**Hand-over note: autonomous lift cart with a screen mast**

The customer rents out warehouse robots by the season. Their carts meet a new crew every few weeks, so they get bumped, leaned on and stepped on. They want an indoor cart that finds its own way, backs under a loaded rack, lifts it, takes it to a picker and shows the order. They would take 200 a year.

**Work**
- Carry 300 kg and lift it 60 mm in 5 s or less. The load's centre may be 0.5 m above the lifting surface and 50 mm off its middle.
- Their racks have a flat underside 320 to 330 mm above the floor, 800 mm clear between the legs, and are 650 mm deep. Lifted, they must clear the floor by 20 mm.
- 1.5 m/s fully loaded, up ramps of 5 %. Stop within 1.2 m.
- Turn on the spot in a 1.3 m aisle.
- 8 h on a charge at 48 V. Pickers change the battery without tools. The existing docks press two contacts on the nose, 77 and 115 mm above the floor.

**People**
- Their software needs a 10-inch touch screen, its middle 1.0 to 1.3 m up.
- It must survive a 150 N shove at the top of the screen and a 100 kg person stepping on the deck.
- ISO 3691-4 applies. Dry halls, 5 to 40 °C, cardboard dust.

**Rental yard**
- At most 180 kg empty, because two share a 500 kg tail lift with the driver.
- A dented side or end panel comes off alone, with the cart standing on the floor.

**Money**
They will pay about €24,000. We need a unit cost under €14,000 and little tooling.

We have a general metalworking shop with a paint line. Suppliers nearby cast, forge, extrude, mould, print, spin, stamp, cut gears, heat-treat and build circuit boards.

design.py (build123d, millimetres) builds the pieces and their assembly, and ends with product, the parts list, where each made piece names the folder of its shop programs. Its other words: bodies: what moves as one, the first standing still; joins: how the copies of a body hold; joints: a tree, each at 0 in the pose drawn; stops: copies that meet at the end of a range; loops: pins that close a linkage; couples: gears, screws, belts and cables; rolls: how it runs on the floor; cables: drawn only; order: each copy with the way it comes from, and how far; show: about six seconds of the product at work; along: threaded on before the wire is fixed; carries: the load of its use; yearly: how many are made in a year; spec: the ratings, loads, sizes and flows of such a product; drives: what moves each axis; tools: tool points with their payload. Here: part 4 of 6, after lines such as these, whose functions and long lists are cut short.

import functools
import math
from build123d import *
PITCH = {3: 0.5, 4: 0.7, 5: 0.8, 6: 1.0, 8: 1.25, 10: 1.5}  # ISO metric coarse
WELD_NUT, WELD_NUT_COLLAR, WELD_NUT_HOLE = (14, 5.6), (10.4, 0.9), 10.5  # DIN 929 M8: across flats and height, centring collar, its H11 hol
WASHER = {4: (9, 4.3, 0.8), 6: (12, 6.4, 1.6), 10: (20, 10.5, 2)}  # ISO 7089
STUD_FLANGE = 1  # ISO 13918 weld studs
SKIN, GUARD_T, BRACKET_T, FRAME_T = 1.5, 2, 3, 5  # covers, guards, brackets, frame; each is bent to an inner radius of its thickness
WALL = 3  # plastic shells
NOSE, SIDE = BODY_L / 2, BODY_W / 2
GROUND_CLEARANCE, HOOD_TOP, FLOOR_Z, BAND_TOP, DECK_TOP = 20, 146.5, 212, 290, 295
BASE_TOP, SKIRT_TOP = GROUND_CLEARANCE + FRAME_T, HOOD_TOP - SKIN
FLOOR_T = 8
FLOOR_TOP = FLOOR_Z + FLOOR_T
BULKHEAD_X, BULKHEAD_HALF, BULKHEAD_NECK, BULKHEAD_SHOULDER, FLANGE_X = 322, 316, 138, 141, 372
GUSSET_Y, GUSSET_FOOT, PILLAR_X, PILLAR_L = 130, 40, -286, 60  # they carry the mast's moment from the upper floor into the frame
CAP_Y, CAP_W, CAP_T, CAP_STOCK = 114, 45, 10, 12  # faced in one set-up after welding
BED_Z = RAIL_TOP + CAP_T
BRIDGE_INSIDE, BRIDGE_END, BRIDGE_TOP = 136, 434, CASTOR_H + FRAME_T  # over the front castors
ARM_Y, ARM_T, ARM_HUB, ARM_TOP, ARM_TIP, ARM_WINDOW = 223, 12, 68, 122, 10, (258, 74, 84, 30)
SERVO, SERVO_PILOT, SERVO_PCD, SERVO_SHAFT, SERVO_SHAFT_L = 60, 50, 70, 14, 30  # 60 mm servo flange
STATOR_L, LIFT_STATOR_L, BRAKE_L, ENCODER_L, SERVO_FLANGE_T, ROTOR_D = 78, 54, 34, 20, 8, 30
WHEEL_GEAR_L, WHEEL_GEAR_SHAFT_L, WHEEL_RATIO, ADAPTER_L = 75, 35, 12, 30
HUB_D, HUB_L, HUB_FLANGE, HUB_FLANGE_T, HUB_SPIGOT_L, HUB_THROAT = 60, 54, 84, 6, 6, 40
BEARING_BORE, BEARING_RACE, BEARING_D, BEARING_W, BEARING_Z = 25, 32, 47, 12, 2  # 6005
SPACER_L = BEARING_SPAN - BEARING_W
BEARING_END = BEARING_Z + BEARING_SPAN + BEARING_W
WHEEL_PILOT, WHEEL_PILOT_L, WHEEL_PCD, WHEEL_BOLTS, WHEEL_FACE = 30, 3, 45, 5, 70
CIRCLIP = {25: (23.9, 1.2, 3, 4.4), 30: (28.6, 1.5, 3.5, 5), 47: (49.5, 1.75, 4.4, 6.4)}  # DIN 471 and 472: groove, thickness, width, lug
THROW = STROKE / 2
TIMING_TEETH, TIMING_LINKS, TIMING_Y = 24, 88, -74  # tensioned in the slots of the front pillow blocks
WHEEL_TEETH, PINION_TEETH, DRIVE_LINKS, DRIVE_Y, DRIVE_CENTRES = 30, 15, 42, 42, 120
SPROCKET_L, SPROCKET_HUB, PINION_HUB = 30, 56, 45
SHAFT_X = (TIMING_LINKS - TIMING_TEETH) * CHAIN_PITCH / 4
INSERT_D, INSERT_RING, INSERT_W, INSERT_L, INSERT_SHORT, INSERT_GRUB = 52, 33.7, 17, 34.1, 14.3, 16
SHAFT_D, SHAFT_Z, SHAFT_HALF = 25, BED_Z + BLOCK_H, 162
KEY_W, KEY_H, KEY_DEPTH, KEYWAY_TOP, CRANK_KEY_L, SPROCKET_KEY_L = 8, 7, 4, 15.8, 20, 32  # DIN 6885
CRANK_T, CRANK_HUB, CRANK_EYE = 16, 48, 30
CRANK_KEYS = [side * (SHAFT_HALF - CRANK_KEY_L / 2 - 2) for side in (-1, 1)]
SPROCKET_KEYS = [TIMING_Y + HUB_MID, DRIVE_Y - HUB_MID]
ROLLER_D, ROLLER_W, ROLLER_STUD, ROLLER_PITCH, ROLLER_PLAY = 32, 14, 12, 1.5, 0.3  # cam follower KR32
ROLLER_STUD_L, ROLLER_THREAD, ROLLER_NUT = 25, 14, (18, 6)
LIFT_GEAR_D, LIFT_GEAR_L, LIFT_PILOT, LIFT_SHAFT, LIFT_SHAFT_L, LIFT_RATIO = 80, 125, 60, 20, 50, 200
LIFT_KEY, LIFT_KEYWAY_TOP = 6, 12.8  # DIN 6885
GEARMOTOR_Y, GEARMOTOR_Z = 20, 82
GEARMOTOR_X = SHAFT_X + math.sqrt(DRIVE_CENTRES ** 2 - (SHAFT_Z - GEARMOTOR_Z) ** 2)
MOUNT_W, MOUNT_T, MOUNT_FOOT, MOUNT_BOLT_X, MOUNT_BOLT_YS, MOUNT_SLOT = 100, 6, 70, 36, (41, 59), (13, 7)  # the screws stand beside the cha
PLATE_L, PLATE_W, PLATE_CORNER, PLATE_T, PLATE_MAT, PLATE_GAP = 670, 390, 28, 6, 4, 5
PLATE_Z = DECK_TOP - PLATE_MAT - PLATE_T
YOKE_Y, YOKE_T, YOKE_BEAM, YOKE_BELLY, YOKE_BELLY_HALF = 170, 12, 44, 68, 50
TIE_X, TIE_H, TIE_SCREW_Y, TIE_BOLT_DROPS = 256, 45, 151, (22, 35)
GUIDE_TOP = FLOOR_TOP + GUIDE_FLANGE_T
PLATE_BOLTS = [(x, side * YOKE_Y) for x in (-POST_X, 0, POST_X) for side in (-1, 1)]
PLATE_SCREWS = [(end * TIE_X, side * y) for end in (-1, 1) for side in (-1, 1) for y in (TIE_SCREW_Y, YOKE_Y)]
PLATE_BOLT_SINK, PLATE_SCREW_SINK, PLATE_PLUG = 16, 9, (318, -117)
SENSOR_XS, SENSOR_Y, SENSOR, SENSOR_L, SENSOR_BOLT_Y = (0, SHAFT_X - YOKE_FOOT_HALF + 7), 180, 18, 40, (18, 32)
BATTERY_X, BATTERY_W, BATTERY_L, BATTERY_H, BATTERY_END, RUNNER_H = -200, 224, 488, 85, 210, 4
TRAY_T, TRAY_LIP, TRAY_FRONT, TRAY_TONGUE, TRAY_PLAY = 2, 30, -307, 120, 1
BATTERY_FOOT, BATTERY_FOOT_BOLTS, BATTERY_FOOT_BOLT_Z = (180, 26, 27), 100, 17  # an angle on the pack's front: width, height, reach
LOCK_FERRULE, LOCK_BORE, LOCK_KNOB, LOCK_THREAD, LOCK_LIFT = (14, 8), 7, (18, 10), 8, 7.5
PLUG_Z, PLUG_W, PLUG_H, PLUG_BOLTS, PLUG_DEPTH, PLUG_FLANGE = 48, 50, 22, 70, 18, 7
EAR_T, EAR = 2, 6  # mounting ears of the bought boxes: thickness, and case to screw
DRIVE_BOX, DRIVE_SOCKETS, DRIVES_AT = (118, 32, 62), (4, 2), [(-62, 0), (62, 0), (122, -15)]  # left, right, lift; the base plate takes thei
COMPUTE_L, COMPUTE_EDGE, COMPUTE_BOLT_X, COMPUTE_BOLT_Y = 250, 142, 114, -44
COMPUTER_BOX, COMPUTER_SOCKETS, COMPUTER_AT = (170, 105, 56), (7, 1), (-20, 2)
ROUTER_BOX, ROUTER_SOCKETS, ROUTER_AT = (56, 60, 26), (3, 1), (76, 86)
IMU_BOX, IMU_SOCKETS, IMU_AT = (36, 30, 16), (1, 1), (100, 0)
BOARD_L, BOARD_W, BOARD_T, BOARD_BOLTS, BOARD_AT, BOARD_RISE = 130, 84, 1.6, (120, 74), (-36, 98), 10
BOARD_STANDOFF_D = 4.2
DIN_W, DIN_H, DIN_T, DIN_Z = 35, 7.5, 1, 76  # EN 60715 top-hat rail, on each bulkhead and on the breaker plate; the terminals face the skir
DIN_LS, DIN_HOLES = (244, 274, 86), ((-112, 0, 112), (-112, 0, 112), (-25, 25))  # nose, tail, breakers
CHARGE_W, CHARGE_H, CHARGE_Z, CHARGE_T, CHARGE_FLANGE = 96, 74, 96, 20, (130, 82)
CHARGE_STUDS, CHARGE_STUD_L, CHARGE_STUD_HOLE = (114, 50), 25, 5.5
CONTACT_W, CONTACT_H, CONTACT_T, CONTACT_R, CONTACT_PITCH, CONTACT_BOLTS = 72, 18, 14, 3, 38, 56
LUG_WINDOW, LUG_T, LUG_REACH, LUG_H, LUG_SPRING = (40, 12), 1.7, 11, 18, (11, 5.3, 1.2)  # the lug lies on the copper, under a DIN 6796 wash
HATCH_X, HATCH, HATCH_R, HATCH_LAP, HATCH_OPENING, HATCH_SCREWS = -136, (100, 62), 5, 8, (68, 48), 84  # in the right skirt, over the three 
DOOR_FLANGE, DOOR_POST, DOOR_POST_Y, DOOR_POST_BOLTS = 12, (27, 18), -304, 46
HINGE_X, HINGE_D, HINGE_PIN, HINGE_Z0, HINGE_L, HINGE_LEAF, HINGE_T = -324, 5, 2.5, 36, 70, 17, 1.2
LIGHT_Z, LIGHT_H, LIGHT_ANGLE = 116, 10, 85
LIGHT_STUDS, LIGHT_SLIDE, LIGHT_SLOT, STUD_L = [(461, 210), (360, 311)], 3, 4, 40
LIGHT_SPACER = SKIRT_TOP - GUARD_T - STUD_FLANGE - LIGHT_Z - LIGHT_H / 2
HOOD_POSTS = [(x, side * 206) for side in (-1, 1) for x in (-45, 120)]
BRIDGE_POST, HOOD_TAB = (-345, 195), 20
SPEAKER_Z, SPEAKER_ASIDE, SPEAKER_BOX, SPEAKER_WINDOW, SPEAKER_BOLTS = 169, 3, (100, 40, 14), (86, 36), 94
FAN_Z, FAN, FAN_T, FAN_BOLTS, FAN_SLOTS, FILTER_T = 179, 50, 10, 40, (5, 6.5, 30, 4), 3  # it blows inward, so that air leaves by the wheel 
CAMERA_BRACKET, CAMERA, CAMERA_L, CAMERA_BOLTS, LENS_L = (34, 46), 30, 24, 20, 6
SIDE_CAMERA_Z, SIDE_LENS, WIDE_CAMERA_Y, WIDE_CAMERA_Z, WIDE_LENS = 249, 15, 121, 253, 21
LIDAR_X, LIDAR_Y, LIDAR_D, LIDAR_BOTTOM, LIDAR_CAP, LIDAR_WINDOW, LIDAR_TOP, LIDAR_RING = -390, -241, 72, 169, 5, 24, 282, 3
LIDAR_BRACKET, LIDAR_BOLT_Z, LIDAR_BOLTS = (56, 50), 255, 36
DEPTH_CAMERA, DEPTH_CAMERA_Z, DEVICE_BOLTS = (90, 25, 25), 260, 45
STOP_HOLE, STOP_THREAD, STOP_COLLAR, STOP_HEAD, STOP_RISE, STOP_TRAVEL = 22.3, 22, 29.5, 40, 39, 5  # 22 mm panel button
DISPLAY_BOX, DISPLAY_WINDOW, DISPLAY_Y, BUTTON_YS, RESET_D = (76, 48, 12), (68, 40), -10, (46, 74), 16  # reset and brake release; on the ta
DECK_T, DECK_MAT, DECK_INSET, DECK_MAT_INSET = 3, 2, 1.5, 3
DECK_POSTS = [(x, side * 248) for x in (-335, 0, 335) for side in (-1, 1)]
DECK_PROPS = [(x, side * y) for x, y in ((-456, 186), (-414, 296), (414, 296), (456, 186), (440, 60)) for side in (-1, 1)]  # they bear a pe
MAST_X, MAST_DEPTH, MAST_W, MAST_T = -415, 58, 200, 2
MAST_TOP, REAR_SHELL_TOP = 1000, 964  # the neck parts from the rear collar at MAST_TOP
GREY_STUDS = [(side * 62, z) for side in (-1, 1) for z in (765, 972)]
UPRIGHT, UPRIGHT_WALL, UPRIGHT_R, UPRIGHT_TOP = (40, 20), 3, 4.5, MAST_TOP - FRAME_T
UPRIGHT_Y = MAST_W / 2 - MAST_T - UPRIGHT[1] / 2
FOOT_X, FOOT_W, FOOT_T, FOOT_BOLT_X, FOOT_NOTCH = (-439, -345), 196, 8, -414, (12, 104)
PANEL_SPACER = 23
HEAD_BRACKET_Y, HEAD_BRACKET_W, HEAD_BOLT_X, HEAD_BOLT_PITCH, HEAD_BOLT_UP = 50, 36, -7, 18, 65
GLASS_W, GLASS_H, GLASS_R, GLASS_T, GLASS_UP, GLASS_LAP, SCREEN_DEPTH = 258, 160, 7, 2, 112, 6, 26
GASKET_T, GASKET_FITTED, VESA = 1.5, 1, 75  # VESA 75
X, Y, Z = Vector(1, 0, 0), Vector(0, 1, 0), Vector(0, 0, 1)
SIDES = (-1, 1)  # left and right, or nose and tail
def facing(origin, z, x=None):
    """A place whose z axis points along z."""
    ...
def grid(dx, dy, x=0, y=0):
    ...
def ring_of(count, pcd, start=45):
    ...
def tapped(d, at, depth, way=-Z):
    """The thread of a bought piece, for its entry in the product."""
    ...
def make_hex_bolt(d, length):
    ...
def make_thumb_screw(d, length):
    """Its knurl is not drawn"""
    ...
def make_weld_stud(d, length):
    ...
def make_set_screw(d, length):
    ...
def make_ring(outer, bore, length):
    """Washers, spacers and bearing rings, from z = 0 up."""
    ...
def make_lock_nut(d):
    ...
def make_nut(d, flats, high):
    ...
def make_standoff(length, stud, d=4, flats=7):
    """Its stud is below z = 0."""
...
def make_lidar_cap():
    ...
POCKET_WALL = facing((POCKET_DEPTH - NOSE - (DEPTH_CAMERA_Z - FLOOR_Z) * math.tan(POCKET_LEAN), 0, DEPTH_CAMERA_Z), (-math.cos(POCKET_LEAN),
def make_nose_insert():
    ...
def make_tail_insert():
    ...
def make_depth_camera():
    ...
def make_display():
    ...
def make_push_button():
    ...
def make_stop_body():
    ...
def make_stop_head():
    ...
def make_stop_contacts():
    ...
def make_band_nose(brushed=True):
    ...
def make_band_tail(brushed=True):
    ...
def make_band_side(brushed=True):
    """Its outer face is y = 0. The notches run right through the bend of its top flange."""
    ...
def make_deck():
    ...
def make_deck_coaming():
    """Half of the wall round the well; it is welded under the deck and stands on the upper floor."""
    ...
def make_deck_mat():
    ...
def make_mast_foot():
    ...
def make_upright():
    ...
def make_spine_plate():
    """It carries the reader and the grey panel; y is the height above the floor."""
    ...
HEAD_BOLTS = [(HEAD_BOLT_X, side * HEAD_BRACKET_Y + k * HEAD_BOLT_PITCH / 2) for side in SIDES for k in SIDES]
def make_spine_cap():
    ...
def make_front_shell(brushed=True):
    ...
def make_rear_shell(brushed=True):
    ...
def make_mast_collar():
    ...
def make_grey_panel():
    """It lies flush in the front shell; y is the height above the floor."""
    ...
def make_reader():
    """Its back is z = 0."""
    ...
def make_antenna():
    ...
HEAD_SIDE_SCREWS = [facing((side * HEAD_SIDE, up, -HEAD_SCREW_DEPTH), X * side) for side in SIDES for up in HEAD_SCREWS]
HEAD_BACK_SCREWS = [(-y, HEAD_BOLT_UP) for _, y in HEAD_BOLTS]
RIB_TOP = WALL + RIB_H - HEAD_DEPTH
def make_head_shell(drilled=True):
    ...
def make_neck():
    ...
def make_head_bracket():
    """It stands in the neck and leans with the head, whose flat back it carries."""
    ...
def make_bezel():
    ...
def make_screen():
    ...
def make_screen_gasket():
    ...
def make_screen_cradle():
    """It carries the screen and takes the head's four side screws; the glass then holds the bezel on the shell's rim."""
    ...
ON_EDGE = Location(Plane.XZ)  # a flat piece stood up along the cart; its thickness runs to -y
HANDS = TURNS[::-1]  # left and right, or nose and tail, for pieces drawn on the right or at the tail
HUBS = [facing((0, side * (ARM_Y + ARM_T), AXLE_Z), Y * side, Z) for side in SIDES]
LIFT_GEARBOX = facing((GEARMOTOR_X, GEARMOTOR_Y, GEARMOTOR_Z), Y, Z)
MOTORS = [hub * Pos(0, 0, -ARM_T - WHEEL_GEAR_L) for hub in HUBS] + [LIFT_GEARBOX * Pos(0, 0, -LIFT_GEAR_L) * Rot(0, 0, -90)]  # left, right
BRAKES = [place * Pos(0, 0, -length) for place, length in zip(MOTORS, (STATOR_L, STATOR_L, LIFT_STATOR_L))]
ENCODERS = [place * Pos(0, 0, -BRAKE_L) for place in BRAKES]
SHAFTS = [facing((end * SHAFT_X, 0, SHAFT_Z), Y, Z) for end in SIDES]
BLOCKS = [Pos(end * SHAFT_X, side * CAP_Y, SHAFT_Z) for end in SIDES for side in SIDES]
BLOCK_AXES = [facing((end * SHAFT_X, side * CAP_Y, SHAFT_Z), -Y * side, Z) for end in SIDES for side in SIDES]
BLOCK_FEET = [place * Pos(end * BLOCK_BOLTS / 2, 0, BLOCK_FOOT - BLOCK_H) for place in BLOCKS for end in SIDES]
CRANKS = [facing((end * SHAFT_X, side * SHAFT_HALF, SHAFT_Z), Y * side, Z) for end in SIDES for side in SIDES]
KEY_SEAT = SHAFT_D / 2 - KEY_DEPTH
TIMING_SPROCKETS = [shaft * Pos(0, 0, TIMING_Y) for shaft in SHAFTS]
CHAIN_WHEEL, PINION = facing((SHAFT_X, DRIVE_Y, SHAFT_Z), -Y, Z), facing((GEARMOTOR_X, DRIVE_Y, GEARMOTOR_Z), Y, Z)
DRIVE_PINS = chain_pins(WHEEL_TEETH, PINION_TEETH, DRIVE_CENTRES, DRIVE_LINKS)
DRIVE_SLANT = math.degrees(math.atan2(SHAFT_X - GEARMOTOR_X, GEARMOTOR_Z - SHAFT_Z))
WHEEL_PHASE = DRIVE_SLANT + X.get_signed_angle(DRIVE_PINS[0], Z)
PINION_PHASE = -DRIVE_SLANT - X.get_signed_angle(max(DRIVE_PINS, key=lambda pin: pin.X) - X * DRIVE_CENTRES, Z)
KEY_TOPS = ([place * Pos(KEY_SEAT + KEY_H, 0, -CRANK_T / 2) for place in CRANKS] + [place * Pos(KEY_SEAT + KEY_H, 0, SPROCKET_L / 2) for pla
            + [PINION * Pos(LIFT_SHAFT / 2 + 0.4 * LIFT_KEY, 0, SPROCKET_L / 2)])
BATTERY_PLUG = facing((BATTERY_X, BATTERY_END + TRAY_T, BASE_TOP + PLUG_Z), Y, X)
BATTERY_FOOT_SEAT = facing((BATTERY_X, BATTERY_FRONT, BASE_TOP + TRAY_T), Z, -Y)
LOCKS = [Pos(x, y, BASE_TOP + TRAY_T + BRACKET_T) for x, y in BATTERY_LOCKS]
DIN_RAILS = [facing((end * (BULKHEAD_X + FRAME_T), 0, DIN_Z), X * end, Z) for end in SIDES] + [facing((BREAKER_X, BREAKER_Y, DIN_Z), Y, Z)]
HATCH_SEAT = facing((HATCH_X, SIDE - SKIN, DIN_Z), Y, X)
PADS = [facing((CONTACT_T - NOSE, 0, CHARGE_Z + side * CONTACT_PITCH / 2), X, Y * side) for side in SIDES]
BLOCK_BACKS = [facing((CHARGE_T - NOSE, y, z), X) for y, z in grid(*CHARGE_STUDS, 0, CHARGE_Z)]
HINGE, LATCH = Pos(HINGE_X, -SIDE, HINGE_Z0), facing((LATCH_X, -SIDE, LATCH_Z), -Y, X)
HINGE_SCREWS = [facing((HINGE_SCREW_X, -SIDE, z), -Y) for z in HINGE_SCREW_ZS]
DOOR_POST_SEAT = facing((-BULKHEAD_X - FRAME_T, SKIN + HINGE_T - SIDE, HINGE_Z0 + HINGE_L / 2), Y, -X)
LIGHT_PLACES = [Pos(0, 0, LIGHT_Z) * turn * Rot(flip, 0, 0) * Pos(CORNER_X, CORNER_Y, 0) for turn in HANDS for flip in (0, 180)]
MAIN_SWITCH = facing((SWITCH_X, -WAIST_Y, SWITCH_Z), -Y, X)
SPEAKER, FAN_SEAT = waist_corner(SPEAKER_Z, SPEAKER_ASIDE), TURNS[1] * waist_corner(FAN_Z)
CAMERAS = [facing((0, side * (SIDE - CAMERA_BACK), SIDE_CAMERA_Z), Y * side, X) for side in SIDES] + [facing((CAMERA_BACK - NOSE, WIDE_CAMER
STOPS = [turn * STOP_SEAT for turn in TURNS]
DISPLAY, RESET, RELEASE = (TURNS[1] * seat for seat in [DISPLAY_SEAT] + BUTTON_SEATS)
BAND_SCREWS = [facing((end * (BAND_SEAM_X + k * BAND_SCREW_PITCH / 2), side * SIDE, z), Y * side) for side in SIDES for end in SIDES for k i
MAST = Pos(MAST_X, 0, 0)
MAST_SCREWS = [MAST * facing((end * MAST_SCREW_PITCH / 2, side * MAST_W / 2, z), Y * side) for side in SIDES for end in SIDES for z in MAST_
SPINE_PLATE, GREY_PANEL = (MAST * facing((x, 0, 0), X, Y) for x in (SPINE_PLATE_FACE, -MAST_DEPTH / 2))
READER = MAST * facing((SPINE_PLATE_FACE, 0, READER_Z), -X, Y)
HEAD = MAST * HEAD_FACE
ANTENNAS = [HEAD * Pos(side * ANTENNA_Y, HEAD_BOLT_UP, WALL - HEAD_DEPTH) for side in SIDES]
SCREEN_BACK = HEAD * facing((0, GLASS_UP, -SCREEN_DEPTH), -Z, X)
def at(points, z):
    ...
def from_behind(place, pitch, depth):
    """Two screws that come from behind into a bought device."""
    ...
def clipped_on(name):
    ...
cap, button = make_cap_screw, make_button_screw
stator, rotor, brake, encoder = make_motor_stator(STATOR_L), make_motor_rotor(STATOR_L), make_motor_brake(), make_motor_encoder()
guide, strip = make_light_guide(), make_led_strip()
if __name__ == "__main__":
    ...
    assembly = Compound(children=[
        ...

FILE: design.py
        *[hub * Pos(0, 0, BEARING_Z + BEARING_W + SPACER_L / 2) * make_bearing_sleeve() for hub in HUBS],  # Bearing sleeve
        *[hub * Pos(0, 0, BEARING_END) * make_bore_circlip() for hub in HUBS],  # Hub circlip
        *[hub * make_axle() for hub in HUBS],  # Axle
        *[hub * Pos(0, 0, BEARING_Z - CIRCLIP[BEARING_BORE][1]) * make_shaft_circlip(BEARING_BORE) for hub in HUBS],  # Axle circlip
        *[hub * Pos(0, 0, HUB_FLANGE_T) * bolt * cap(5, 25) for hub in HUBS for bolt in ring_of(4, SERVO_PCD)],  # Hub screw
        *[hub * make_rim() for hub in HUBS],  # Rim
        *[hub * make_tread() for hub in HUBS],  # Tread
        *[hub * Pos(0, 0, WHEEL_FACE) * bolt * cap(6, 14) for hub in HUBS for bolt in ring_of(WHEEL_BOLTS, WHEEL_PCD, 0)],  # Wheel screw
        *[hub * Pos(0, 0, -ARM_T) * make_gearbox_case(SERVO, WHEEL_GEAR_L, SERVO_PILOT, SERVO_SHAFT, 5) for hub in HUBS],  # Wheel gearbox case
        *[hub * Pos(0, 0, -ARM_T) * make_gearbox_output(SERVO, WHEEL_GEAR_L, SERVO_SHAFT, WHEEL_GEAR_SHAFT_L, 5) for hub in HUBS],  # Wheel gearbox output
        *[place * make_gearbox_input() for place in MOTORS[:2]],  # Wheel gearbox input
        *[place * stator for place in MOTORS[:2]],  # Motor stator
        *[place * rotor for place in MOTORS[:2]],  # Motor rotor
        *[place * brake for place in BRAKES[:2]],  # Motor brake
        *[place * encoder for place in ENCODERS[:2]],  # Motor encoder
        *[place * bolt * facing((0, 0, -SERVO_FLANGE_T), -Z) * cap(5, 16) for place in MOTORS for bolt in ring_of(4, SERVO_PCD)],  # Motor screw

        facing((GEARMOTOR_X, GEARMOTOR_Y, BASE_TOP), Z, Y) * make_gearbox_bracket(),  # Gearbox bracket-1
        *[place * make_ring(*WASHER[6]) for place in at(MOUNT_BOLTS, BASE_TOP + MOUNT_T)],  # Gearbox bracket washer
        *[place * cap(6, 14) for place in at(MOUNT_BOLTS, BASE_TOP + MOUNT_T + WASHER[6][2])],  # Gearbox bracket screw
        LIFT_GEARBOX * make_gearbox_case(LIFT_GEAR_D, LIFT_GEAR_L, LIFT_PILOT, LIFT_SHAFT, 6),  # Lift gearbox case-1
        LIFT_GEARBOX * make_gearbox_output(LIFT_GEAR_D, LIFT_GEAR_L, LIFT_SHAFT, LIFT_SHAFT_L, LIFT_KEY),  # Lift gearbox output-1
        MOTORS[2] * make_gearbox_input(),  # Lift gearbox input-1
        MOTORS[2] * make_motor_stator(LIFT_STATOR_L),  # Lift motor stator-1
        MOTORS[2] * make_motor_rotor(LIFT_STATOR_L),  # Lift motor rotor-1
        BRAKES[2] * make_motor_brake(),  # Lift motor brake-1
        ENCODERS[2] * make_motor_encoder(),  # Lift motor encoder-1
        *[LIFT_GEARBOX * Pos(0, 0, MOUNT_T) * bolt * cap(6, 16) for bolt in ring_of(4, SERVO_PCD)],  # Lift gearbox screw
        PINION * make_sprocket(PINION_TEETH, LIFT_SHAFT, PINION_HUB, LIFT_KEY, LIFT_KEYWAY_TOP, PINION_PHASE),  # Pinion-1
        CHAIN_WHEEL * make_sprocket(WHEEL_TEETH, SHAFT_D, SPROCKET_HUB, KEY_W, KEYWAY_TOP, WHEEL_PHASE),  # Chain wheel-1
        CHAIN_WHEEL * Rot(0, 0, DRIVE_SLANT) * make_chain(DRIVE_PINS),  # Drive chain-1
        *[place * make_sprocket(TIMING_TEETH, SHAFT_D, SPROCKET_HUB, KEY_W, KEYWAY_TOP) for place in TIMING_SPROCKETS],  # Timing sprocket
        Pos(-SHAFT_X, TIMING_Y, SHAFT_Z) * ON_EDGE * make_chain(chain_pins(TIMING_TEETH, TIMING_TEETH, 2 * SHAFT_X, TIMING_LINKS)),  # Timing chain-1
        Pos(0, 0, BED_Z) * make_chain_guard(),  # Chain guard-1
        *[Pos(end * COMPUTE_BOLT_X, -CAP_Y, COMPUTE_TOP) * cap(4, 8) for end in SIDES],  # Chain guard screw
        *[place * make_pillow_block() for place in BLOCKS],  # Pillow block housing
        *[place * Pos(0, 0, -INSERT_W / 2) * make_ring(INSERT_D, INSERT_RING + 0.1, INSERT_W) for place in BLOCK_AXES],  # Pillow block outer ring
        *[place * make_insert_ring() for place in BLOCK_AXES],  # Pillow block inner ring
        *[place * facing((SHAFT_D / 2 + 6, 0, INSERT_GRUB), X) * make_set_screw(6, 6) for place in BLOCK_AXES],  # Pillow block grub screw
        *[place * make_ring(*WASHER[10]) for place in BLOCK_FEET],  # Pillow block washer
        *[place * Pos(0, 0, WASHER[10][2]) * cap(10, 30) for place in BLOCK_FEET],  # Pillow block screw
        *[place * make_crank_shaft() for place in SHAFTS],  # Crank shaft
        *[place * facing((KEY_SEAT, 0, z), X, Z) * make_key(CRANK_KEY_L) for place in SHAFTS for z in CRANK_KEYS],  # Crank key
        *[SHAFTS[shaft] * facing((KEY_SEAT, 0, SPROCKET_KEYS[key]), X, Z) * make_key(SPROCKET_KEY_L) for shaft, key in ((0, 0), (1, 0), (1, 1))],  # Sprocket key
        *[place * make_crank() for place in CRANKS],  # Crank
        *[place * facing((8, 0, 0), X) * make_set_screw(6, 8) for place in KEY_TOPS],  # Set screw
        *[place * Pos(-THROW, 0, 0) * make_follower_stud() for place in CRANKS],  # Cam follower stud
        *[place * Pos(-THROW, 0, 1) * make_ring(ROLLER_D, 18.1, ROLLER_W) for place in CRANKS],  # Cam follower roller
        *[place * Pos(-THROW, 0, -CRANK_T - ROLLER_NUT[1]) * make_nut(ROLLER_STUD, *ROLLER_NUT) for place in CRANKS],  # Cam follower nut
        *[Pos(0, side * YOKE_Y, PLATE_Z) * ON_EDGE * make_yoke() for side in SIDES],  # Yoke
        *[facing((end * TIE_X, 0, PLATE_Z), X, Y) * make_tie() for end in SIDES],  # Tie
        *[facing((end * TIE_X, side * (YOKE_Y + YOKE_T / 2), PLATE_Z - drop), Y * side) * cap(6, 25) for side in SIDES for end in SIDES for drop in TIE_BOLT_DROPS],  # Tie screw
        *[place * make_guide_post() for place in at(GUIDES, PLATE_Z)],  # Guide post
        *[place * make_guide_bush() for place in at(GUIDES, FLOOR_TOP)],  # Guide bush
        *[place * cap(5, 10) for place in GUIDE_SCREWS],  # Guide screw
        *[place * make_down_stop() for place in at(GUIDES, GUIDE_TOP)],  # Down stop
        Pos(0, 0, PLATE_Z) * make_lift_plate(),  # Lift plate-1
        *[turn * Pos(0, 0, PLATE_Z) * make_apron() for turn in TURNS],  # Lift apron
        Pos(0, 0, PLATE_Z + PLATE_T) * make_plate_mat(),  # Lift plate mat-1
        *[place * button(6, 16) for place in at(PLATE_BOLTS, PLATE_Z + PLATE_T)],  # Plate bolt
        *[place * button(4, 12) for place in at(PLATE_SCREWS, PLATE_Z + PLATE_T)],  # Plate screw
        Pos(*PLATE_PLUG, PLATE_Z + PLATE_T) * button(6, 8),  # Plate plug-1
        *[Pos(x, SENSOR_Y, FLOOR_TOP) * make_lift_switch() for x in SENSOR_XS],  # Lift switch
        *[place * cap(3, 20) for place in at(SENSOR_SCREWS, FLOOR_TOP + SENSOR - 4)],  # Lift switch screw

        Pos(BATTERY_X, 0, BASE_TOP) * make_battery_tray(),  # Battery tray-1
        *[place * button(4, 6) for place in at(BATTERY_TRAY_SCREWS, BASE_TOP + TRAY_T)],  # Battery tray screw
        BATTERY_PLUG * make_battery_plug(),  # Battery plug-1
        *[screw * button(4, 8) for screw in from_behind(BATTERY_PLUG, PLUG_BOLTS, TRAY_T)],  # Battery plug screw
        Pos(BATTERY_X, BATTERY_END, BASE_TOP + TRAY_T) * make_battery(),  # Battery-1
        BATTERY_FOOT_SEAT * make_battery_foot(),  # Battery foot-1
        *[BATTERY_FOOT_SEAT * facing((BRACKET_T, side * BATTERY_FOOT_BOLTS / 2, BATTERY_FOOT_BOLT_Z), X) * cap(5, 10) for side in SIDES],  # Battery foot screw
        *[place * make_lock_ferrule() for place in LOCKS],  # Battery lock ferrule
        *[place * make_lock_screw() for place in LOCKS],  # Battery lock screw
        *[place * make_device(DRIVE_BOX, DRIVE_SOCKETS) for place in SERVO_DRIVES[:2]],  # Servo drive
        SERVO_DRIVES[2] * make_device(DRIVE_BOX, DRIVE_SOCKETS),  # Lift drive-1
        *[place * cap(4, 6) for place in at(DRIVE_SCREWS, BASE_TOP + EAR_T)],  # Servo drive screw
        Pos(0, 0, BED_Z) * make_computer_tray(),  # Computer tray-1
        *[place * cap(4, 8) for place in at(COMPUTE_SCREWS, COMPUTE_TOP)],  # Computer tray screw
        COMPUTER_SEAT * make_device(COMPUTER_BOX, COMPUTER_SOCKETS, 9),  # Computer-1
        ROUTER_SEAT * make_device(ROUTER_BOX, ROUTER_SOCKETS),  # Wireless router-1
        IMU_SEAT * make_device(IMU_BOX, IMU_SOCKETS),  # Inertial unit-1
        *[place * cap(4, 6) for place in at(COMPUTE_DEVICE_SCREWS, COMPUTE_TOP + EAR_T)],  # Device screw
        *[place * make_ring(BOARD_STANDOFF_D, 3, BOARD_RISE) for place in at(BOARD_SCREWS, BED_Z)],  # Board standoff
        Pos(*BOARD_AT, BOARD_Z) * make_interface_board(),  # Interface board-1
        *[place * cap(3, 8) for place in at(BOARD_SCREWS, BOARD_Z + BOARD_T)],  # Board screw
        DIN_RAILS[0] * make_din_rail(DIN_LS[0], DIN_HOLES[0]),  # Mounting rail-1
        DIN_RAILS[1] * make_din_rail(DIN_LS[1], DIN_HOLES[1]),  # Tail mounting rail-1
        DIN_RAILS[2] * make_din_rail(DIN_LS[2], DIN_HOLES[2]),  # Breaker mounting rail-1
        *[place * Pos(0, y, DIN_T) * button(5, 6) for place, holes in zip(DIN_RAILS, DIN_HOLES) for y in holes],  # Mounting rail screw
        clipped_on("Circuit breaker-1"),  # Circuit breaker-1
        clipped_on("Control breaker-1"),  # Control breaker-1
        clipped_on("Charge breaker-1"),  # Charge breaker-1
        clipped_on("Plus block-1"),  # Plus block-1
        clipped_on("Minus block-1"),  # Minus block-1
        clipped_on("Converter 24 V-1"),  # Converter 24 V-1
        clipped_on("Converter 12 V-1"),  # Converter 12 V-1
        clipped_on("Charge contactor-1"),  # Charge contactor-1
        clipped_on("Drive contactor-1"),  # Drive contactor-1
        clipped_on("Drive contactor-2"),  # Drive contactor-2
        clipped_on("Precharge resistor-1"),  # Precharge resistor-1
        clipped_on("Safety relay-1"),  # Safety relay-1
        clipped_on("Brake supply-1"),  # Brake supply-1
        clipped_on("Drive fuse block-1"),  # Drive fuse block-1
        clipped_on("Drive minus block-1"),  # Drive minus block-1
        facing((-NOSE, 0, CHARGE_Z), -X, Y) * make_charging_block(),  # Charging block-1
        *[place * make_charging_pad() for place in PADS],  # Charging pad
        *[place * make_ring_terminal() for place in PADS],  # Ring terminal
        *[place * Pos(0, 0, LUG_T) * make_ring(*LUG_SPRING) for place in PADS],  # Lug washer
        *[place * Pos(0, 0, LUG_T + LUG_SPRING[2]) * cap(5, 10) for place in PADS],  # Lug screw
        *[place * Pos(side * CONTACT_BOLTS / 2, 0, CHARGE_T - CONTACT_T) * cap(4, 12) for place in PADS for side in SIDES],  # Pad screw
        *[place * facing((0, 0, SKIN - CHARGE_T), -Z) * make_weld_stud(4, CHARGE_STUD_L) for place in BLOCK_BACKS],  # Charging block stud
        *[place * make_ring(*WASHER[4]) for place in BLOCK_BACKS],  # Charging block washer
        *[place * Pos(0, 0, WASHER[4][2]) * make_lock_nut(4) for place in BLOCK_BACKS],  # Charging block nut

        make_skirt_nose(),  # Skirt nose-1
        TURNS[1] * make_skirt_tail(),  # Skirt tail-1
        Pos(0, SKIN - SIDE, 0) * ON_EDGE * make_skirt_left(),  # Skirt left-1
        Pos(0, SIDE, 0) * ON_EDGE * make_skirt_right(),  # Skirt right-1
        HATCH_SEAT * make_hatch_frame(),  # Hatch frame-1
        HATCH_SEAT * make_breaker_hatch(),  # Breaker hatch-1
        *[HATCH_SEAT * Pos(side * HATCH_SCREWS / 2, 0, SKIN) * button(4, 6) for side in SIDES],  # Hatch screw
        *[hand * Pos(0, 0, SKIRT_TOP - GUARD_T) * make_end_rim() for hand in HANDS],  # End rim
        *[Pos(0, 0, SKIRT_TOP - GUARD_T / 2) * Rot(flip, 0, 0) * make_side_rim() for flip in (180, 0)],  # Side rim
        *[hand * make_wheel_arch() for hand in HANDS],  # Wheel arch
        *[Pos(x, y, BASE_TOP) * HANDS[y > 0] * make_skirt_tab() for x, y in SKIRT_TABS],  # Skirt tab
        *[facing((x, y, GROUND_CLEARANCE), -Z) * make_hex_bolt(4, 8) for x, y in SKIRT_TABS],  # Skirt tab screw
        *[place * button(3, 6) for place in at(END_SCREWS + SIDE_SCREWS, HOOD_TOP)],  # Skirt screw
        Pos(0, 0, SKIRT_TOP) * make_hood_top(),  # Hood top-1
        make_waist_front(),  # Waist front-1
        TURNS[1] * make_waist_rear(),  # Waist rear-1
        *[place * make_standoff(SKIRT_TOP - BASE_TOP, FRAME_T) for place in at(HOOD_POSTS, BASE_TOP)],  # Hood post
        Pos(*BRIDGE_POST, BRIDGE_TOP) * make_standoff(SKIRT_TOP - BRIDGE_TOP, FRAME_T),  # Short hood post-1
        *[place * button(4, 8) for place in at(HOOD_POSTS + [BRIDGE_POST], HOOD_TOP)],  # Hood screw
        DOOR_POST_SEAT * make_door_post(),  # Door post-1
        *[facing((-BULKHEAD_X - FRAME_T - BRACKET_T, DOOR_POST_Y, z), -X) * cap(4, 8) for z in DOOR_POST_ZS],  # Door post screw
        Pos(0, SKIN - SIDE, 0) * ON_EDGE * make_door(),  # Door-1
        HINGE * make_hinge_leaf(-1),  # Hinge fixed leaf-1
        HINGE * make_hinge_leaf(1),  # Hinge door leaf-1
        *[place * button(3, 8) for place in HINGE_SCREWS],  # Hinge screw
        *[place * Pos(0, 0, -SKIN - HINGE_T) * Rot(180, 0, 0) * make_lock_nut(3) for place in HINGE_SCREWS],  # Hinge nut
        LATCH * make_latch_housing(),  # Latch housing-1
        LATCH * make_latch_handle(),  # Latch handle-1
        LATCH * make_latch_cam(),  # Latch cam-1
        facing((BATTERY_X, SKIN - SIDE, BASE_TOP + TRAY_T + RUNNER_H + BATTERY_H / 2), -Y) * make_door_buffer(),  # Door buffer-1
        *[turn * make_contact_edge() for turn in TURNS],  # Contact edge
        *[turn * place * button(4, 8) for turn in TURNS for place in BUMPER_SCREWS],  # Contact edge screw
        *[place * guide for place in LIGHT_PLACES],  # Light guide
        *[place * strip for place in LIGHT_PLACES],  # LED strip

        *[place * make_weld_stud(3, STUD_L) for place in at(LIGHT_HANGERS, SKIRT_TOP - GUARD_T)],  # Light stud
        *[place * make_ring(6, 3.2, LIGHT_SPACER) for place in at(LIGHT_HANGERS, LIGHT_Z + LIGHT_H / 2)],  # Light spacer
        *[place * Rot(180, 0, 0) * make_lock_nut(3) for place in at(LIGHT_HANGERS, LIGHT_Z - LIGHT_H / 2)],  # Light nut
        MAIN_SWITCH * make_main_switch(),  # Main switch-1
        MAIN_SWITCH * make_switch_rocker(),  # Main switch rocker-1
        SPEAKER * Pos(0, 0, -SKIN) * make_loudspeaker(),  # Loudspeaker-1
        *[SPEAKER * Pos(side * SPEAKER_BOLTS / 2, 0, 0) * button(3, 8) for side in SIDES],  # Loudspeaker screw
        FAN_SEAT * Pos(0, 0, -SKIN) * make_fan_filter(),  # Fan filter-1
        FAN_SEAT * Pos(0, 0, -SKIN - FILTER_T) * make_fan_frame(),  # Fan frame-1
        FAN_SEAT * Pos(0, 0, -SKIN - FILTER_T) * make_fan_rotor(),  # Fan rotor-1
        *[FAN_SEAT * place * button(3, 12) for place in at(grid(FAN_BOLTS, FAN_BOLTS), 0)],  # Fan screw

        Pos(0, 0, FLOOR_Z) * make_upper_floor(),  # Upper floor-1
        *[place * make_standoff(PILLAR_L, CAP_T, 8, 13) for place in at(PILLARS, BED_Z)],  # Floor pillar
        *[place * make_ring(14, 8.2, FLOOR_Z - BED_Z - PILLAR_L) for place in at(PILLARS, BED_Z + PILLAR_L)],  # Pillar shim
        *[place * cap(8, 20) for place in at(FLOOR_BOLTS, FLOOR_TOP)],  # Floor bolt
        *[place * Pos(0, 0, FLOOR_Z) * make_grommet() for place in CABLE_WAYS],  # Grommet
        *[place * make_seam_bracket() for place in SEAM_BRACKETS],  # Seam bracket
        *[place * make_camera_bracket() for place in CAMERA_BRACKETS],  # Camera bracket
        *[place * make_lidar_bracket() for place in LIDAR_BRACKETS],  # Lidar bracket
        *[place * cap(4, 10) for place in BRACKET_SCREWS],  # Bracket screw
        *[place * make_camera(SIDE_LENS) for place in CAMERAS[:2]],  # Side camera
        CAMERAS[2] * make_camera(WIDE_LENS),  # Wide camera-1
        *[screw * cap(3, 8) for place in CAMERAS for screw in from_behind(place, CAMERA_BOLTS, BRACKET_T)],  # Camera screw
        *[place * make_lidar_housing() for place in LIDARS],  # Lidar housing
        *[place * make_lidar_window() for place in LIDARS],  # Lidar window
        *[place * make_lidar_cap() for place in LIDARS],  # Lidar cap
        *[place * facing((LIDAR_D / 2 + BRACKET_T, side * LIDAR_BOLTS / 2, LIDAR_BOLT_Z), X) * cap(4, 10) for place in LIDARS for side in SIDES],  # Lidar screw
        make_nose_insert(),  # Nose insert-1
        TURNS[1] * make_tail_insert(),  # Tail insert-1
        *[place * cap(4, 12) for place in INSERT_SCREWS],  # Insert screw
        POCKET_WALL * make_depth_camera(),  # Depth camera-1
        *[screw * cap(3, 8) for screw in from_behind(POCKET_WALL, DEVICE_BOLTS, DEPTH_CAMERA[2] + WALL)],  # Depth camera screw
        DISPLAY * make_display(),  # Display-1
        *[screw * cap(3, 8) for screw in from_behind(DISPLAY, DEVICE_BOLTS, DISPLAY_BOX[2] + WALL)],  # Display screw
        RESET * make_push_button(),  # Reset button-1
        RESET * Pos(0, 0, -WALL - 3) * make_ring(RESET_D + 4, RESET_D, 3),  # Reset button nut-1
        RELEASE * make_push_button(),  # Release button-1
        RELEASE * Pos(0, 0, -WALL - 3) * make_ring(RESET_D + 4, RESET_D, 3),  # Release button nut-1
        *[place * make_stop_bracket() for place in STOP_BRACKETS],  # Stop bracket
        *[place * cap(4, 10) for place in STOP_SCREWS],  # Stop bracket screw
        *[place * make_stop_body() for place in STOPS],  # Stop button body
        *[place * make_stop_head() for place in STOPS],  # Stop button head
        *[place * Pos(0, 0, -WALL - BRACKET_T - 6) * make_ring(29, STOP_THREAD, 6) for place in STOPS],  # Stop button nut
        *[place * make_stop_contacts() for place in STOPS],  # Stop button contacts
        make_band_nose(),  # Band nose-1
        TURNS[1] * make_band_tail(),  # Band tail-1
        *[turn * Pos(0, -SIDE, 0) * make_band_side() for turn in TURNS],  # Band side
        *[place * button(3, 6) for place in BAND_SCREWS],  # Band screw
        *[place * make_standoff(BAND_TOP - FLOOR_TOP, FLOOR_T) for place in at(DECK_POSTS, FLOOR_TOP)],  # Deck post
        *[place * make_standoff(BAND_TOP - FLOOR_TOP, FLOOR_T, 6, 10) for place in at(DECK_PROPS, FLOOR_TOP)],  # Deck pillar
        Pos(0, 0, BAND_TOP) * make_deck(),  # Deck-1
        *[turn * Pos(0, 0, BAND_TOP) * make_deck_coaming() for turn in TURNS],  # Deck coaming
        Pos(0, 0, BAND_TOP + DECK_T) * make_deck_mat(),  # Deck mat-1
        *[place * button(4, 8) for place in at(DECK_POSTS, BAND_TOP + DECK_T)],  # Deck screw

        MAST * Pos(0, 0, FLOOR_TOP) * make_mast_foot(),  # Mast foot-1
        *[place * cap(6, 16) for place in at(MAST_BOLTS[:2], FLOOR_TOP + FOOT_T)],  # Mast foot screw
        *[place * cap(8, 30) for place in at(MAST_BOLTS[2:], FLOOR_TOP + FOOT_T)],  # Mast foot bolt
        *[MAST * hand * Pos(0, UPRIGHT_Y, FLOOR_TOP + FOOT_T) * make_upright() for hand in HANDS],  # Upright
        SPINE_PLATE * make_spine_plate(),  # Spine plate-1
        MAST * Pos(0, 0, UPRIGHT_TOP) * make_spine_cap(),  # Spine cap-1
        GREY_PANEL * make_grey_panel(),  # Grey panel-1
        *[GREY_PANEL * facing((y, z, MAST_T), -Z) * make_weld_stud(3, STUD_L) for y, z in GREY_STUDS],  # Panel stud
        *[SPINE_PLATE * place * make_ring(6, 3.2, PANEL_SPACER) for place in at(GREY_STUDS, -PANEL_SPACER)],  # Panel spacer
        *[SPINE_PLATE * place * make_lock_nut(3) for place in at(GREY_STUDS, BRACKET_T)],  # Panel nut
        READER * make_reader(),  # Code reader-1
        *[screw * cap(3, 8) for screw in from_behind(READER, DEVICE_BOLTS, BRACKET_T)],  # Reader screw
        MAST * make_front_shell(),  # Mast front shell-1
        MAST * make_rear_shell(),  # Mast rear shell-1
        MAST * make_mast_collar(),  # Mast collar-1
        *[place * button(3, 6) for place in MAST_SCREWS],  # Mast screw
        MAST * make_neck(),  # Neck-1
        *[MAST * Pos(0, side * HEAD_BRACKET_Y, 0) * make_head_bracket() for side in SIDES],  # Head bracket
        *[MAST * place * cap(5, 14) for place in at(HEAD_BOLTS, MAST_TOP + WALL + FRAME_T)],  # Head bolt
        HEAD * make_head_shell(),  # Head shell-1
        *[HEAD * place * button(4, 20) for place in at(HEAD_BACK_SCREWS, RIB_TOP)],  # Head shell screw
        *[place * make_antenna() for place in ANTENNAS],  # Antenna
        HEAD * make_bezel(),  # Bezel-1
        HEAD * Pos(0, 0, -GLASS_T - (GASKET_T + GASKET_FITTED) / 2) * make_screen_gasket(),  # Screen gasket-1
        HEAD * make_screen(),  # Touch screen-1
        HEAD * make_screen_cradle(),  # Screen cradle-1
        *[SCREEN_BACK * place * cap(4, 8) for place in at(grid(VESA, VESA), BRACKET_T)],  # Screen screw
        *[HEAD * place * button(3, 8) for place in HEAD_SIDE_SCREWS[::2]],  # Head side screw
        *[HEAD * place * make_thumb_screw(3, 8) for place in HEAD_SIDE_SCREWS[1::2]],  # Head thumb screw
    ])


# ================================================================ the product
def copies(name, first, last=None, step=1):
    """copies("Rail", 2) are both rails; copies("Crank", 3, 4) the third and the fourth."""
    first, last = (1, first) if last is None else (first, last)
    return [f"{name}-{n}" for n in range(first, last + 1, step)]


def share(name, each, number):
    """The copies that belong to the first, second, ... of several like units."""
    return copies(name, each * (number - 1) + 1, each * number)


def point(place, x=0, y=0, z=0):
    return [round(v, 3) for v in (place * Pos(x, y, z)).position]


def way(place, sign=1):
    return [round(sign * v, 4) for v in place.z_axis.direction]


def made(name, material, finish, **more):
    return {name: {"folder": name.lower().replace(" ", "_"), "material": material, "finish": finish, **more}}


def bought(name, unit, finish, grams, material="steel", **more):
    return {name: {"bought": unit, "finish": finish, "material": material, "grams": grams, **more}}


def standard(size, *names):
    return {name: {"bought": size} for name in names}


def male(d, pitch, top, bottom):
    return {"male": True, "d": d, "pitch": pitch, "from": [0, 0, top], "to": [0, 0, bottom]}


def pair_of_threads(d, pitch, z, depth, into=Z):
    return [tapped(d, (side * pitch / 2, 0, z), depth, into) for side in SIDES]


def hub_thread(hub, keyway_top):
    return [tapped(6, (hub / 2, 0, SPROCKET_L / 2), hub / 2 - keyway_top, -X)]


S235, S355, DC01, GALVANISED, C45, AL_SHEET, AL_BAR = "mild steel S235", "structural steel S355", "steel DC01", "galvanised steel DX51D", "steel C45", "aluminium 5052-H32", "aluminium 6061-T6"
WHITE, WHITE_PLASTIC, FRAME_PAINT, ZINC, BLACKENED = "#f4f4f2 paint", "#f4f4f2 plastic", "#3a3d42 paint", "zinc steel", "blackened steel"
MOTOR = "servo motor 48 V 400 W, 60 mm flange, 1.27 N m rated, 3.8 peak, 3000 rpm rated, 4000 top, with 24 V holding brake and safety encoder"
LIFT_MOTOR = "servo motor 48 V 200 W, 60 mm flange, 0.64 N m rated, 3000 rpm, with 24 V holding brake and multi-turn absolute encoder"
WHEEL_GEARBOX = f"planetary gearbox 60 mm, two stages, {WHEEL_RATIO}:1, 44 N m rated, 70 peak"
LIFT_GEARBOX_UNIT = f"planetary gearbox 80 mm, three stages, {LIFT_RATIO}:1, 120 N m rated, 190 peak, taper roller output bearings for 5500 N"
CASTOR = "low twin-wheel swivel castor 65 mm, 90 high, plate 100 x 85, holes 80 x 60, 150 kg"
WELD_NUT_M8, NUT_THREAD = "hexagon weld nut DIN 929 M8", [tapped(8, (0, 0, WELD_NUT[1]), WELD_NUT[1] + WELD_NUT_COLLAR[1])]
PILLOW_BLOCK = "cast pillow block with sealed insert bearing, 25 bore, type UCP205"
FOLLOWER = "cam follower 32 x 14, needle rollers, stud M12 x 1.5"
STOP_BUTTON = "mushroom emergency stop for a 22 mm hole, 24 V, two NC channels"
LIDAR = "safety laser scanner 24 V 4 W, 270 degrees, 30 m, Ethernet, field sets switched by inputs"
FLUSH_LATCH = "snap-in flush quarter-turn latch with push-button lever, 82 x 30"
CAPTIVE_SCREW = "floating captive panel screw M6, knurled knob 18, self-clinching in a 9.5 hole"
DOOR_HINGE = "hinge 70 mm, knuckle 5, one leaf to weld on, the other with two 3.4 holes"
ROCKER = "snap-in rocker switch 40 x 37, 2 poles, 48 V 16 A"
AXIAL_FAN = "axial fan 50 mm, 24 V 1.2 W, with threaded corners"
TOP_HAT = "top-hat rail EN 60715 35 x 7.5, {} long"
WELD_STUD, SPACER = "capacitor-discharge weld stud M{} x {}", "nylon spacer sleeve 6 x 3.2 x {:.0f}"
RESET_BUTTON, RELEASE_BUTTON = "lit push button 16 mm, 24 V, 1 NO", "push button 16 mm, 24 V 3 A, 2 NO, momentary"

PIECES = {
    # frame and castors
    **made("Base plate", S235, FRAME_PAINT), **made("Rail", S235, FRAME_PAINT), **made("Rail cap", S235, FRAME_PAINT),
    **made("Bulkhead", S235, FRAME_PAINT), **made("Tail bulkhead", S235, FRAME_PAINT), **made("Castor bridge", S235, FRAME_PAINT), **made("Gusset", S235, FRAME_PAINT),
    **made("Cable duct", DC01, FRAME_PAINT), **made("Splash plate", DC01, FRAME_PAINT), **made("Breaker plate", S235, FRAME_PAINT),
    **bought("Flange nut", WELD_NUT_M8, FRAME_PAINT, 6, threads=NUT_THREAD), **bought("Castor nut", WELD_NUT_M8, FRAME_PAINT, 6, threads=NUT_THREAD),
    **bought("Castor plate", CASTOR, ZINC, 480),
    **bought("Castor fork", CASTOR, ZINC, 330), **bought("Castor wheel", CASTOR, "#55585c plastic", 190, "polyurethane on PA6"),
    # wheel drives
    **made("Swing arm", S235, ZINC), **made("Pivot boss", S235, ZINC), **made("Castor seat", S235, ZINC),
    **made("Pivot axle", S355, FRAME_PAINT), **made("Stop pad", "rubber NBR", "black rubber"), **made("Bearing spacer", S235, "bright steel"),
    **made("Bearing sleeve", S235, "bright steel"),
    **made("Hub housing", C45, BLACKENED), **made("Axle", C45, BLACKENED), **made("Rim", AL_BAR, "aluminium"), **made("Tread", "TPU", "#4a4c50 plastic"),
    **bought("Pivot bush", "flanged composite bush 30 x 34 x 26, flange 42", "tin-plated steel", 47, "mild steel strip with sintered bronze and PTFE lining"),
    **bought("Pivot shim", "shim ring DIN 988 30 x 42 x 1", "bright steel", 5.3),
    **bought("Pivot circlip", "shaft circlip DIN 471 30 x 1.5, groove 28.6 x 1.6", BLACKENED, 3.3, "spring steel", flexible=True),
    **bought("Hub circlip", "bore circlip DIN 472 47 x 1.75, groove 49.5 x 1.85", BLACKENED, 6.5, "spring steel", flexible=True),
    **bought("Axle circlip", "shaft circlip DIN 471 25 x 1.2, groove 23.9 x 1.3", BLACKENED, 1.8, "spring steel", flexible=True),
    **bought("Wheel gearbox case", WHEEL_GEARBOX, "black paint", 720, threads=gearbox_threads(WHEEL_GEAR_L, 5)),
    **bought("Wheel gearbox output", WHEEL_GEARBOX, "bright steel", 320), **bought("Wheel gearbox input", WHEEL_GEARBOX, "bright steel", 90),
    **bought("Motor stator", MOTOR, "black paint", 850), **bought("Motor rotor", MOTOR, "bright steel", 400),
    **bought("Motor brake", MOTOR, "black paint", 420), **bought("Motor encoder", MOTOR, "red plastic", 80, "PA6"),
    # lift
    **made("Gearbox bracket", S235, ZINC), **made("Crank shaft", C45, "bright steel"), **made("Crank", C45, BLACKENED),
    **made("Yoke", "alloy steel 42CrMo4", BLACKENED), **made("Tie", AL_BAR, "aluminium"), **made("Guide post", "hardened shaft steel", "bright steel"),
    **made("Down stop", "rubber NBR", "black rubber"), **made("Lift plate", AL_SHEET, "#262626 paint"), **made("Lift plate mat", "rubber NBR", "#262626 rubber"),
    **made("Lift apron", AL_SHEET, "#262626 paint"), **made("Chain guard", GALVANISED, ZINC),
    **bought("Lift motor stator", LIFT_MOTOR, "black paint", 580), **bought("Lift motor rotor", LIFT_MOTOR, "bright steel", 270),
    **bought("Lift motor brake", LIFT_MOTOR, "black paint", 420), **bought("Lift motor encoder", LIFT_MOTOR, "red plastic", 80, "PA6"),
    **bought("Lift gearbox case", LIFT_GEARBOX_UNIT, "black paint", 2100, threads=gearbox_threads(LIFT_GEAR_L, 6)),
    **bought("Lift gearbox output", LIFT_GEARBOX_UNIT, "bright steel", 1300), **bought("Lift gearbox input", LIFT_GEARBOX_UNIT, "bright steel", 90),
    **bought("Pinion", "finished-bore 08B-1 sprocket, z 15, 20 H7, keyway and set screw", BLACKENED, 341, C45, threads=hub_thread(PINION_HUB, LIFT_KEYWAY_TOP)),
    **bought("Chain wheel", "finished-bore 08B-1 sprocket, z 30, 25 H7, keyway and set screw", BLACKENED, 950, C45, threads=hub_thread(SPROCKET_HUB, KEYWAY_TOP)),
    **bought("Timing sprocket", "finished-bore 08B-1 sprocket, z 24, 25 H7, keyway and set screw", BLACKENED, 720, C45, threads=hub_thread(SPROCKET_HUB, KEYWAY_TOP)),
    **bought("Drive chain", f"roller chain 08B-1, simplex, {DRIVE_LINKS} pitches", "grey steel", 8.9 * DRIVE_LINKS),
    **bought("Timing chain", f"roller chain 08B-1, simplex, {TIMING_LINKS} pitches", "grey steel", 8.9 * TIMING_LINKS),
    **bought("Pillow block housing", PILLOW_BLOCK, "green paint", 610, "cast iron"),
    **bought("Pillow block outer ring", PILLOW_BLOCK, "bright steel", 105, "bearing steel 100Cr6"),
    **bought("Pillow block inner ring", PILLOW_BLOCK, "bright steel", 86, "bearing steel 100Cr6", threads=[tapped(6, (INSERT_RING / 2, 0, INSERT_GRUB), (INSERT_RING - SHAFT_D) / 2, -X)]),
    **bought("Pillow block grub screw", PILLOW_BLOCK, BLACKENED, 1, threads=[male(6, PITCH[6], 0, -6)]),
    **bought("Crank key", f"parallel key DIN6885 A 8 x 7 x {CRANK_KEY_L}, steel C45", "bright steel", 8, C45),
    **bought("Sprocket key", f"parallel key DIN6885 A 8 x 7 x {SPROCKET_KEY_L}, steel C45", "bright steel", 13, C45),
    **bought("Cam follower stud", FOLLOWER, "bright steel", 52, "bearing steel 100Cr6", threads=[male(ROLLER_STUD, ROLLER_PITCH, ROLLER_THREAD - ROLLER_STUD_L, -ROLLER_STUD_L)]),
    **bought("Cam follower roller", FOLLOWER, "bright steel", 58, "bearing steel 100Cr6"),
    **bought("Guide bush", "self-aligning linear ball bush 20 x 32 x 42, 0.5 degrees, with round flange 54 as LMF20", "bright steel", 180, "bearing steel 100Cr6"),
    **bought("Lift switch", "inductive proximity switch 18 x 18, 24 V PNP, 8 mm range", "yellow plastic", 30, "PBT"),
    # battery and electrics
    **made("Battery tray", GALVANISED, ZINC), **made("Computer tray", GALVANISED, ZINC),
    **made("Interface board", "FR4", "green plastic"), **made("Charging block", "phenolic laminate", "#1f8a3c paint"),
    **made("Charging pad", "copper", "#f0c8a8 copper"),
    **bought("Battery", "LiFePO4 battery 48 V 30 Ah, 1440 Wh, 60 A, with management board, fuse and thermistors", "#2b2e33 paint", 14000,
             threads=[tapped(5, (side * BATTERY_FOOT_BOLTS / 2, -BATTERY_L, BATTERY_FOOT_BOLT_Z), 10, Y) for side in SIDES]),
    **made("Battery foot", S235, ZINC), **bought("Battery lock ferrule", CAPTIVE_SCREW, ZINC, 7),
    **bought("Battery lock screw", CAPTIVE_SCREW, "black plastic", 14, threads=[male(6, PITCH[6], LOCK_TIP + LOCK_THREAD, LOCK_TIP)]),
    **bought("Battery plug", "blind-mating battery connector 75 A, 2 poles and CAN, with brass inserts", "black plastic", 70, "PA6", threads=pair_of_threads(4, PLUG_BOLTS, 0, PLUG_FLANGE)),
    **bought("Servo drive", "servo drive 48 V, 15 A rated, 45 A peak, 24 V logic supply, CANopen, quick stop, safe torque off, encoder output, brake output with release input",
             "#30343a paint", 380, "aluminium"),
    **bought("Lift drive", "servo drive 48 V, 6 A rated, 9 A peak, 24 V logic supply, CANopen, quick stop, safe torque off, brake output", "#30343a paint", 340, "aluminium"),
    **bought("Computer", "fanless computer 12 V 35 W with graphics module", "#6d7278 paint", 1300, "aluminium"),
    **bought("Wireless router", "wireless router and Ethernet switch 12 V 4 W", "#24478f paint", 130, "aluminium"),
    **bought("Inertial unit", "inertial measurement unit 5 V 0.3 W", "orange paint", 30, "aluminium"),
    **bought("Mounting rail", TOP_HAT.format(DIN_LS[0]), ZINC, 60), **bought("Tail mounting rail", TOP_HAT.format(DIN_LS[1]), ZINC, 67),
    **bought("Breaker mounting rail", TOP_HAT.format(DIN_LS[2]), ZINC, 21),
    **bought("Circuit breaker", "circuit breaker 60 V DC 50 A", "#d8d8d2 plastic", 120, "PA6"),
    **bought("Control breaker", "circuit breaker 60 V DC 10 A", "#d8d8d2 plastic", 110, "PA6"),
    **bought("Charge breaker", "circuit breaker 60 V DC 40 A", "#d8d8d2 plastic", 120, "PA6"),
    **bought("Plus block", "rail-mounted distribution block 80 A, six ways", "red plastic", 85, "PA6"),
    **bought("Drive minus block", "rail-mounted distribution block 80 A, six ways", "blue plastic", 85, "PA6"),
    **bought("Drive fuse block", "rail-mounted distribution block 58 V DC 80 A, one feed and three ways with blade fuses of 20 A, 20 A and 10 A", "red plastic", 95, "PA6"),
    **bought("Minus block", "rail-mounted distribution block 80 A, four ways", "blue plastic", 60, "PA6"),
    **bought("Precharge resistor", "rail-mounted pulse resistor 22 ohm 25 W, with thermal cut-out", "#a9adb2 paint", 70, "aluminium"),
    **bought("Brake supply", "buffer module 24 V 2 A, fused, with 10 Wh NiMH pack, charger and thermistor", "#a9adb2 paint", 380, "PA6"),
    **bought("Drive contactor", "contactor 60 V DC 63 A, coil 24 V, mirror contact", "#8d9196 plastic", 240, "PA6"),
    **bought("Charge contactor", "contactor 60 V DC 63 A, coil 24 V, mirror contact", "#8d9196 plastic", 240, "PA6"),
    **bought("Safety relay", "configurable safety relay 24 V, two channels: inputs for stop buttons, edges, scanners and two encoders, instant and delayed outputs, Ethernet",
             "yellow plastic", 340, "PA6"),
    **bought("Converter 24 V", "DC converter 48 V to 24 V 5 A, fused", "#a9adb2 paint", 320, "aluminium"),
    **bought("Converter 12 V", "DC converter 48 V to 12 V 10 A, fused", "#a9adb2 paint", 320, "aluminium"),
    **bought("Ring terminal", "copper tube lug, 90 degrees, 5.3 eye, for 6 mm2", "tin-plated copper", 5, "copper"),
    **bought("Lug washer", "conical spring washer DIN 6796 M5, 11 x 1.2", BLACKENED, 0.7, "spring steel"),  # drawn pressed flat
    **bought("Charging block stud", WELD_STUD.format(4, CHARGE_STUD_L), "copper", 2.5, threads=[male(4, PITCH[4], -STUD_FLANGE, -CHARGE_STUD_L)]),
    # hood
    **made("Skirt nose", DC01, WHITE), **made("Skirt tail", DC01, WHITE), **made("Skirt left", DC01, WHITE), **made("Skirt right", DC01, WHITE),
    **made("Hood top", AL_SHEET, WHITE), **made("Waist front", AL_SHEET, WHITE), **made("Waist rear", AL_SHEET, WHITE), **made("Door", DC01, WHITE), **made("Door post", S235, WHITE),
    **made("End rim", DC01, WHITE), **made("Side rim", DC01, WHITE), **made("Wheel arch", DC01, WHITE), **made("Skirt tab", S235, WHITE),
    **made("Hatch frame", S235, WHITE), **made("Breaker hatch", DC01, WHITE),
    **bought("Door buffer", "self-adhesive solid rubber buffer 20 x 15, 70 Shore A", "black rubber", 6, "rubber EPDM"),
    **made("Light guide", "acrylic", "#19e6b4 plastic"),
    **bought("Hood post", "male-female hexagon standoff M4 x 120 + 5, 7 across flats, steel", ZINC, 39, threads=[male(4, PITCH[4], 0, -FRAME_T), tapped(4, (0, 0, SKIRT_TOP - BASE_TOP), 10)]),
    **bought("Short hood post", "male-female hexagon standoff M4 x 50 + 5, 7 across flats, steel", ZINC, 16, threads=[male(4, PITCH[4], 0, -FRAME_T), tapped(4, (0, 0, SKIRT_TOP - BRIDGE_TOP), 10)]),
    **bought("Light stud", WELD_STUD.format(3, STUD_L), "copper", 2, threads=[male(3, PITCH[3], -STUD_FLANGE, -STUD_L)]),
    **bought("Hinge fixed leaf", DOOR_HINGE, WHITE, 17), **bought("Hinge door leaf", DOOR_HINGE, WHITE, 14),
    **bought("Latch housing", FLUSH_LATCH, "#9a9c9e plastic", 30, "PA6"),
    **bought("Latch handle", FLUSH_LATCH, "#77797b paint", 30, "zinc"), **bought("Latch cam", FLUSH_LATCH, ZINC, 18),
    **bought("Contact edge", "safety contact edge 20 x 24, formed to the body, 24 V, 8.2 kohm", "#1b1b1b rubber", 480, "rubber EPDM on an aluminium rail",
             threads=[tapped(4, (place * Pos(0, 0, -SKIN)).position, 10 - SKIN, -place.z_axis.direction) for place in BUMPER_SCREWS]),
    **bought("LED strip", "self-adhesive RGB LED strip 24 V 1.5 W", "white plastic", 4, "silicone"),
    **bought("Light spacer", SPACER.format(LIGHT_SPACER), "white plastic", 0.5, "PA6"),
    **bought("Main switch", ROCKER, "black plastic", 18, "PA6"), **bought("Main switch rocker", ROCKER, "red plastic", 3, "PA6"),
    **bought("Loudspeaker", "boxed loudspeaker 8 ohm 3 W", "black plastic", 55, "ABS", threads=pair_of_threads(3, SPEAKER_BOLTS, 0, 8, -Z)),
    **bought("Fan frame", AXIAL_FAN, "black plastic", 14, "PBT", threads=[tapped(3, (x, y, 0), FAN_T) for x, y in grid(FAN_BOLTS, FAN_BOLTS)]),
    **bought("Fan rotor", AXIAL_FAN, "dark grey plastic", 8, "PBT"), **bought("Fan filter", "dust filter for a 50 mm fan, fine mesh in a frame", "black plastic", 4, "PA6"),
    # upper body
    **made("Upper floor", AL_SHEET, WHITE), **made("Seam bracket", S235, ZINC), **made("Camera bracket", S235, ZINC), **made("Lidar bracket", S235, ZINC),
    **made("Nose insert", "PA12", WHITE), **made("Tail insert", "PA12", WHITE),
    **made("Band nose", DC01, WHITE), **made("Band tail", DC01, WHITE), **made("Band side", DC01, WHITE),
    **made("Deck", AL_SHEET, WHITE), **made("Deck coaming", AL_SHEET, WHITE), **made("Deck mat", "rubber NBR", "#262626 rubber"), **made("Stop bracket", S235, ZINC),
    **bought("Floor pillar", "male-female hexagon standoff M8 x 60 + 10, 13 across flats, steel", ZINC, 65, threads=[male(8, PITCH[8], 0, -CAP_T), tapped(8, (0, 0, PILLAR_L), 20)]),
    **bought("Pillar shim", "shim rings 8 x 14, stacked to fill 2 mm", "bright steel", 1.6),
    **bought("Grommet", "oval grommet for a 70 x 22 slot in 8 mm plate", "black rubber", 7, "rubber EPDM"),
    **bought("Deck post", "male-female hexagon standoff M4 x 70 + 8, 7 across flats, steel", ZINC, 23, threads=[male(4, PITCH[4], 0, -FLOOR_T), tapped(4, (0, 0, BAND_TOP - FLOOR_TOP), 10)]),
    **bought("Deck pillar", "male-female hexagon standoff M6 x 70 + 8, 10 across flats, aluminium", "aluminium", 16, "aluminium",
             threads=[male(6, PITCH[6], 0, -FLOOR_T), tapped(6, (0, 0, BAND_TOP - FLOOR_TOP), 15)]),
    **bought("Side camera", "USB camera 5 V 1 W, 100 degree lens", "black plastic", 45, "aluminium", threads=pair_of_threads(3, CAMERA_BOLTS, 0, 7)),
    **bought("Wide camera", "USB camera 5 V 1 W, 160 degree lens", "black plastic", 50, "aluminium", threads=pair_of_threads(3, CAMERA_BOLTS, 0, 7)),
    **bought("Depth camera", "stereo depth camera 90 x 25 x 25, USB 5 V 2 W", "#17181a plastic", 72, "aluminium", threads=pair_of_threads(3, DEVICE_BOLTS, -DEPTH_CAMERA[2], 7)),
    **bought("Lidar housing", LIDAR, "#2f6db5 paint", 260, "aluminium", threads=[tapped(4, (LIDAR_D / 2, side * LIDAR_BOLTS / 2, LIDAR_BOLT_Z), 8, -X) for side in SIDES]),
    **bought("Lidar window", LIDAR, "#111214 plastic", 70, "PC"), **bought("Lidar cap", LIDAR, "#8e9296 plastic", 20, "PC"),
    **bought("Display", "configuration display 2.8 inch, 5 V 1 W", "#15171a plastic", 55, "ABS", threads=pair_of_threads(3, DEVICE_BOLTS, -DISPLAY_BOX[2], 7)),
    **bought("Reset button", RESET_BUTTON, "stainless steel", 14, threads=[male(RESET_D, 1, 0, -14)]),
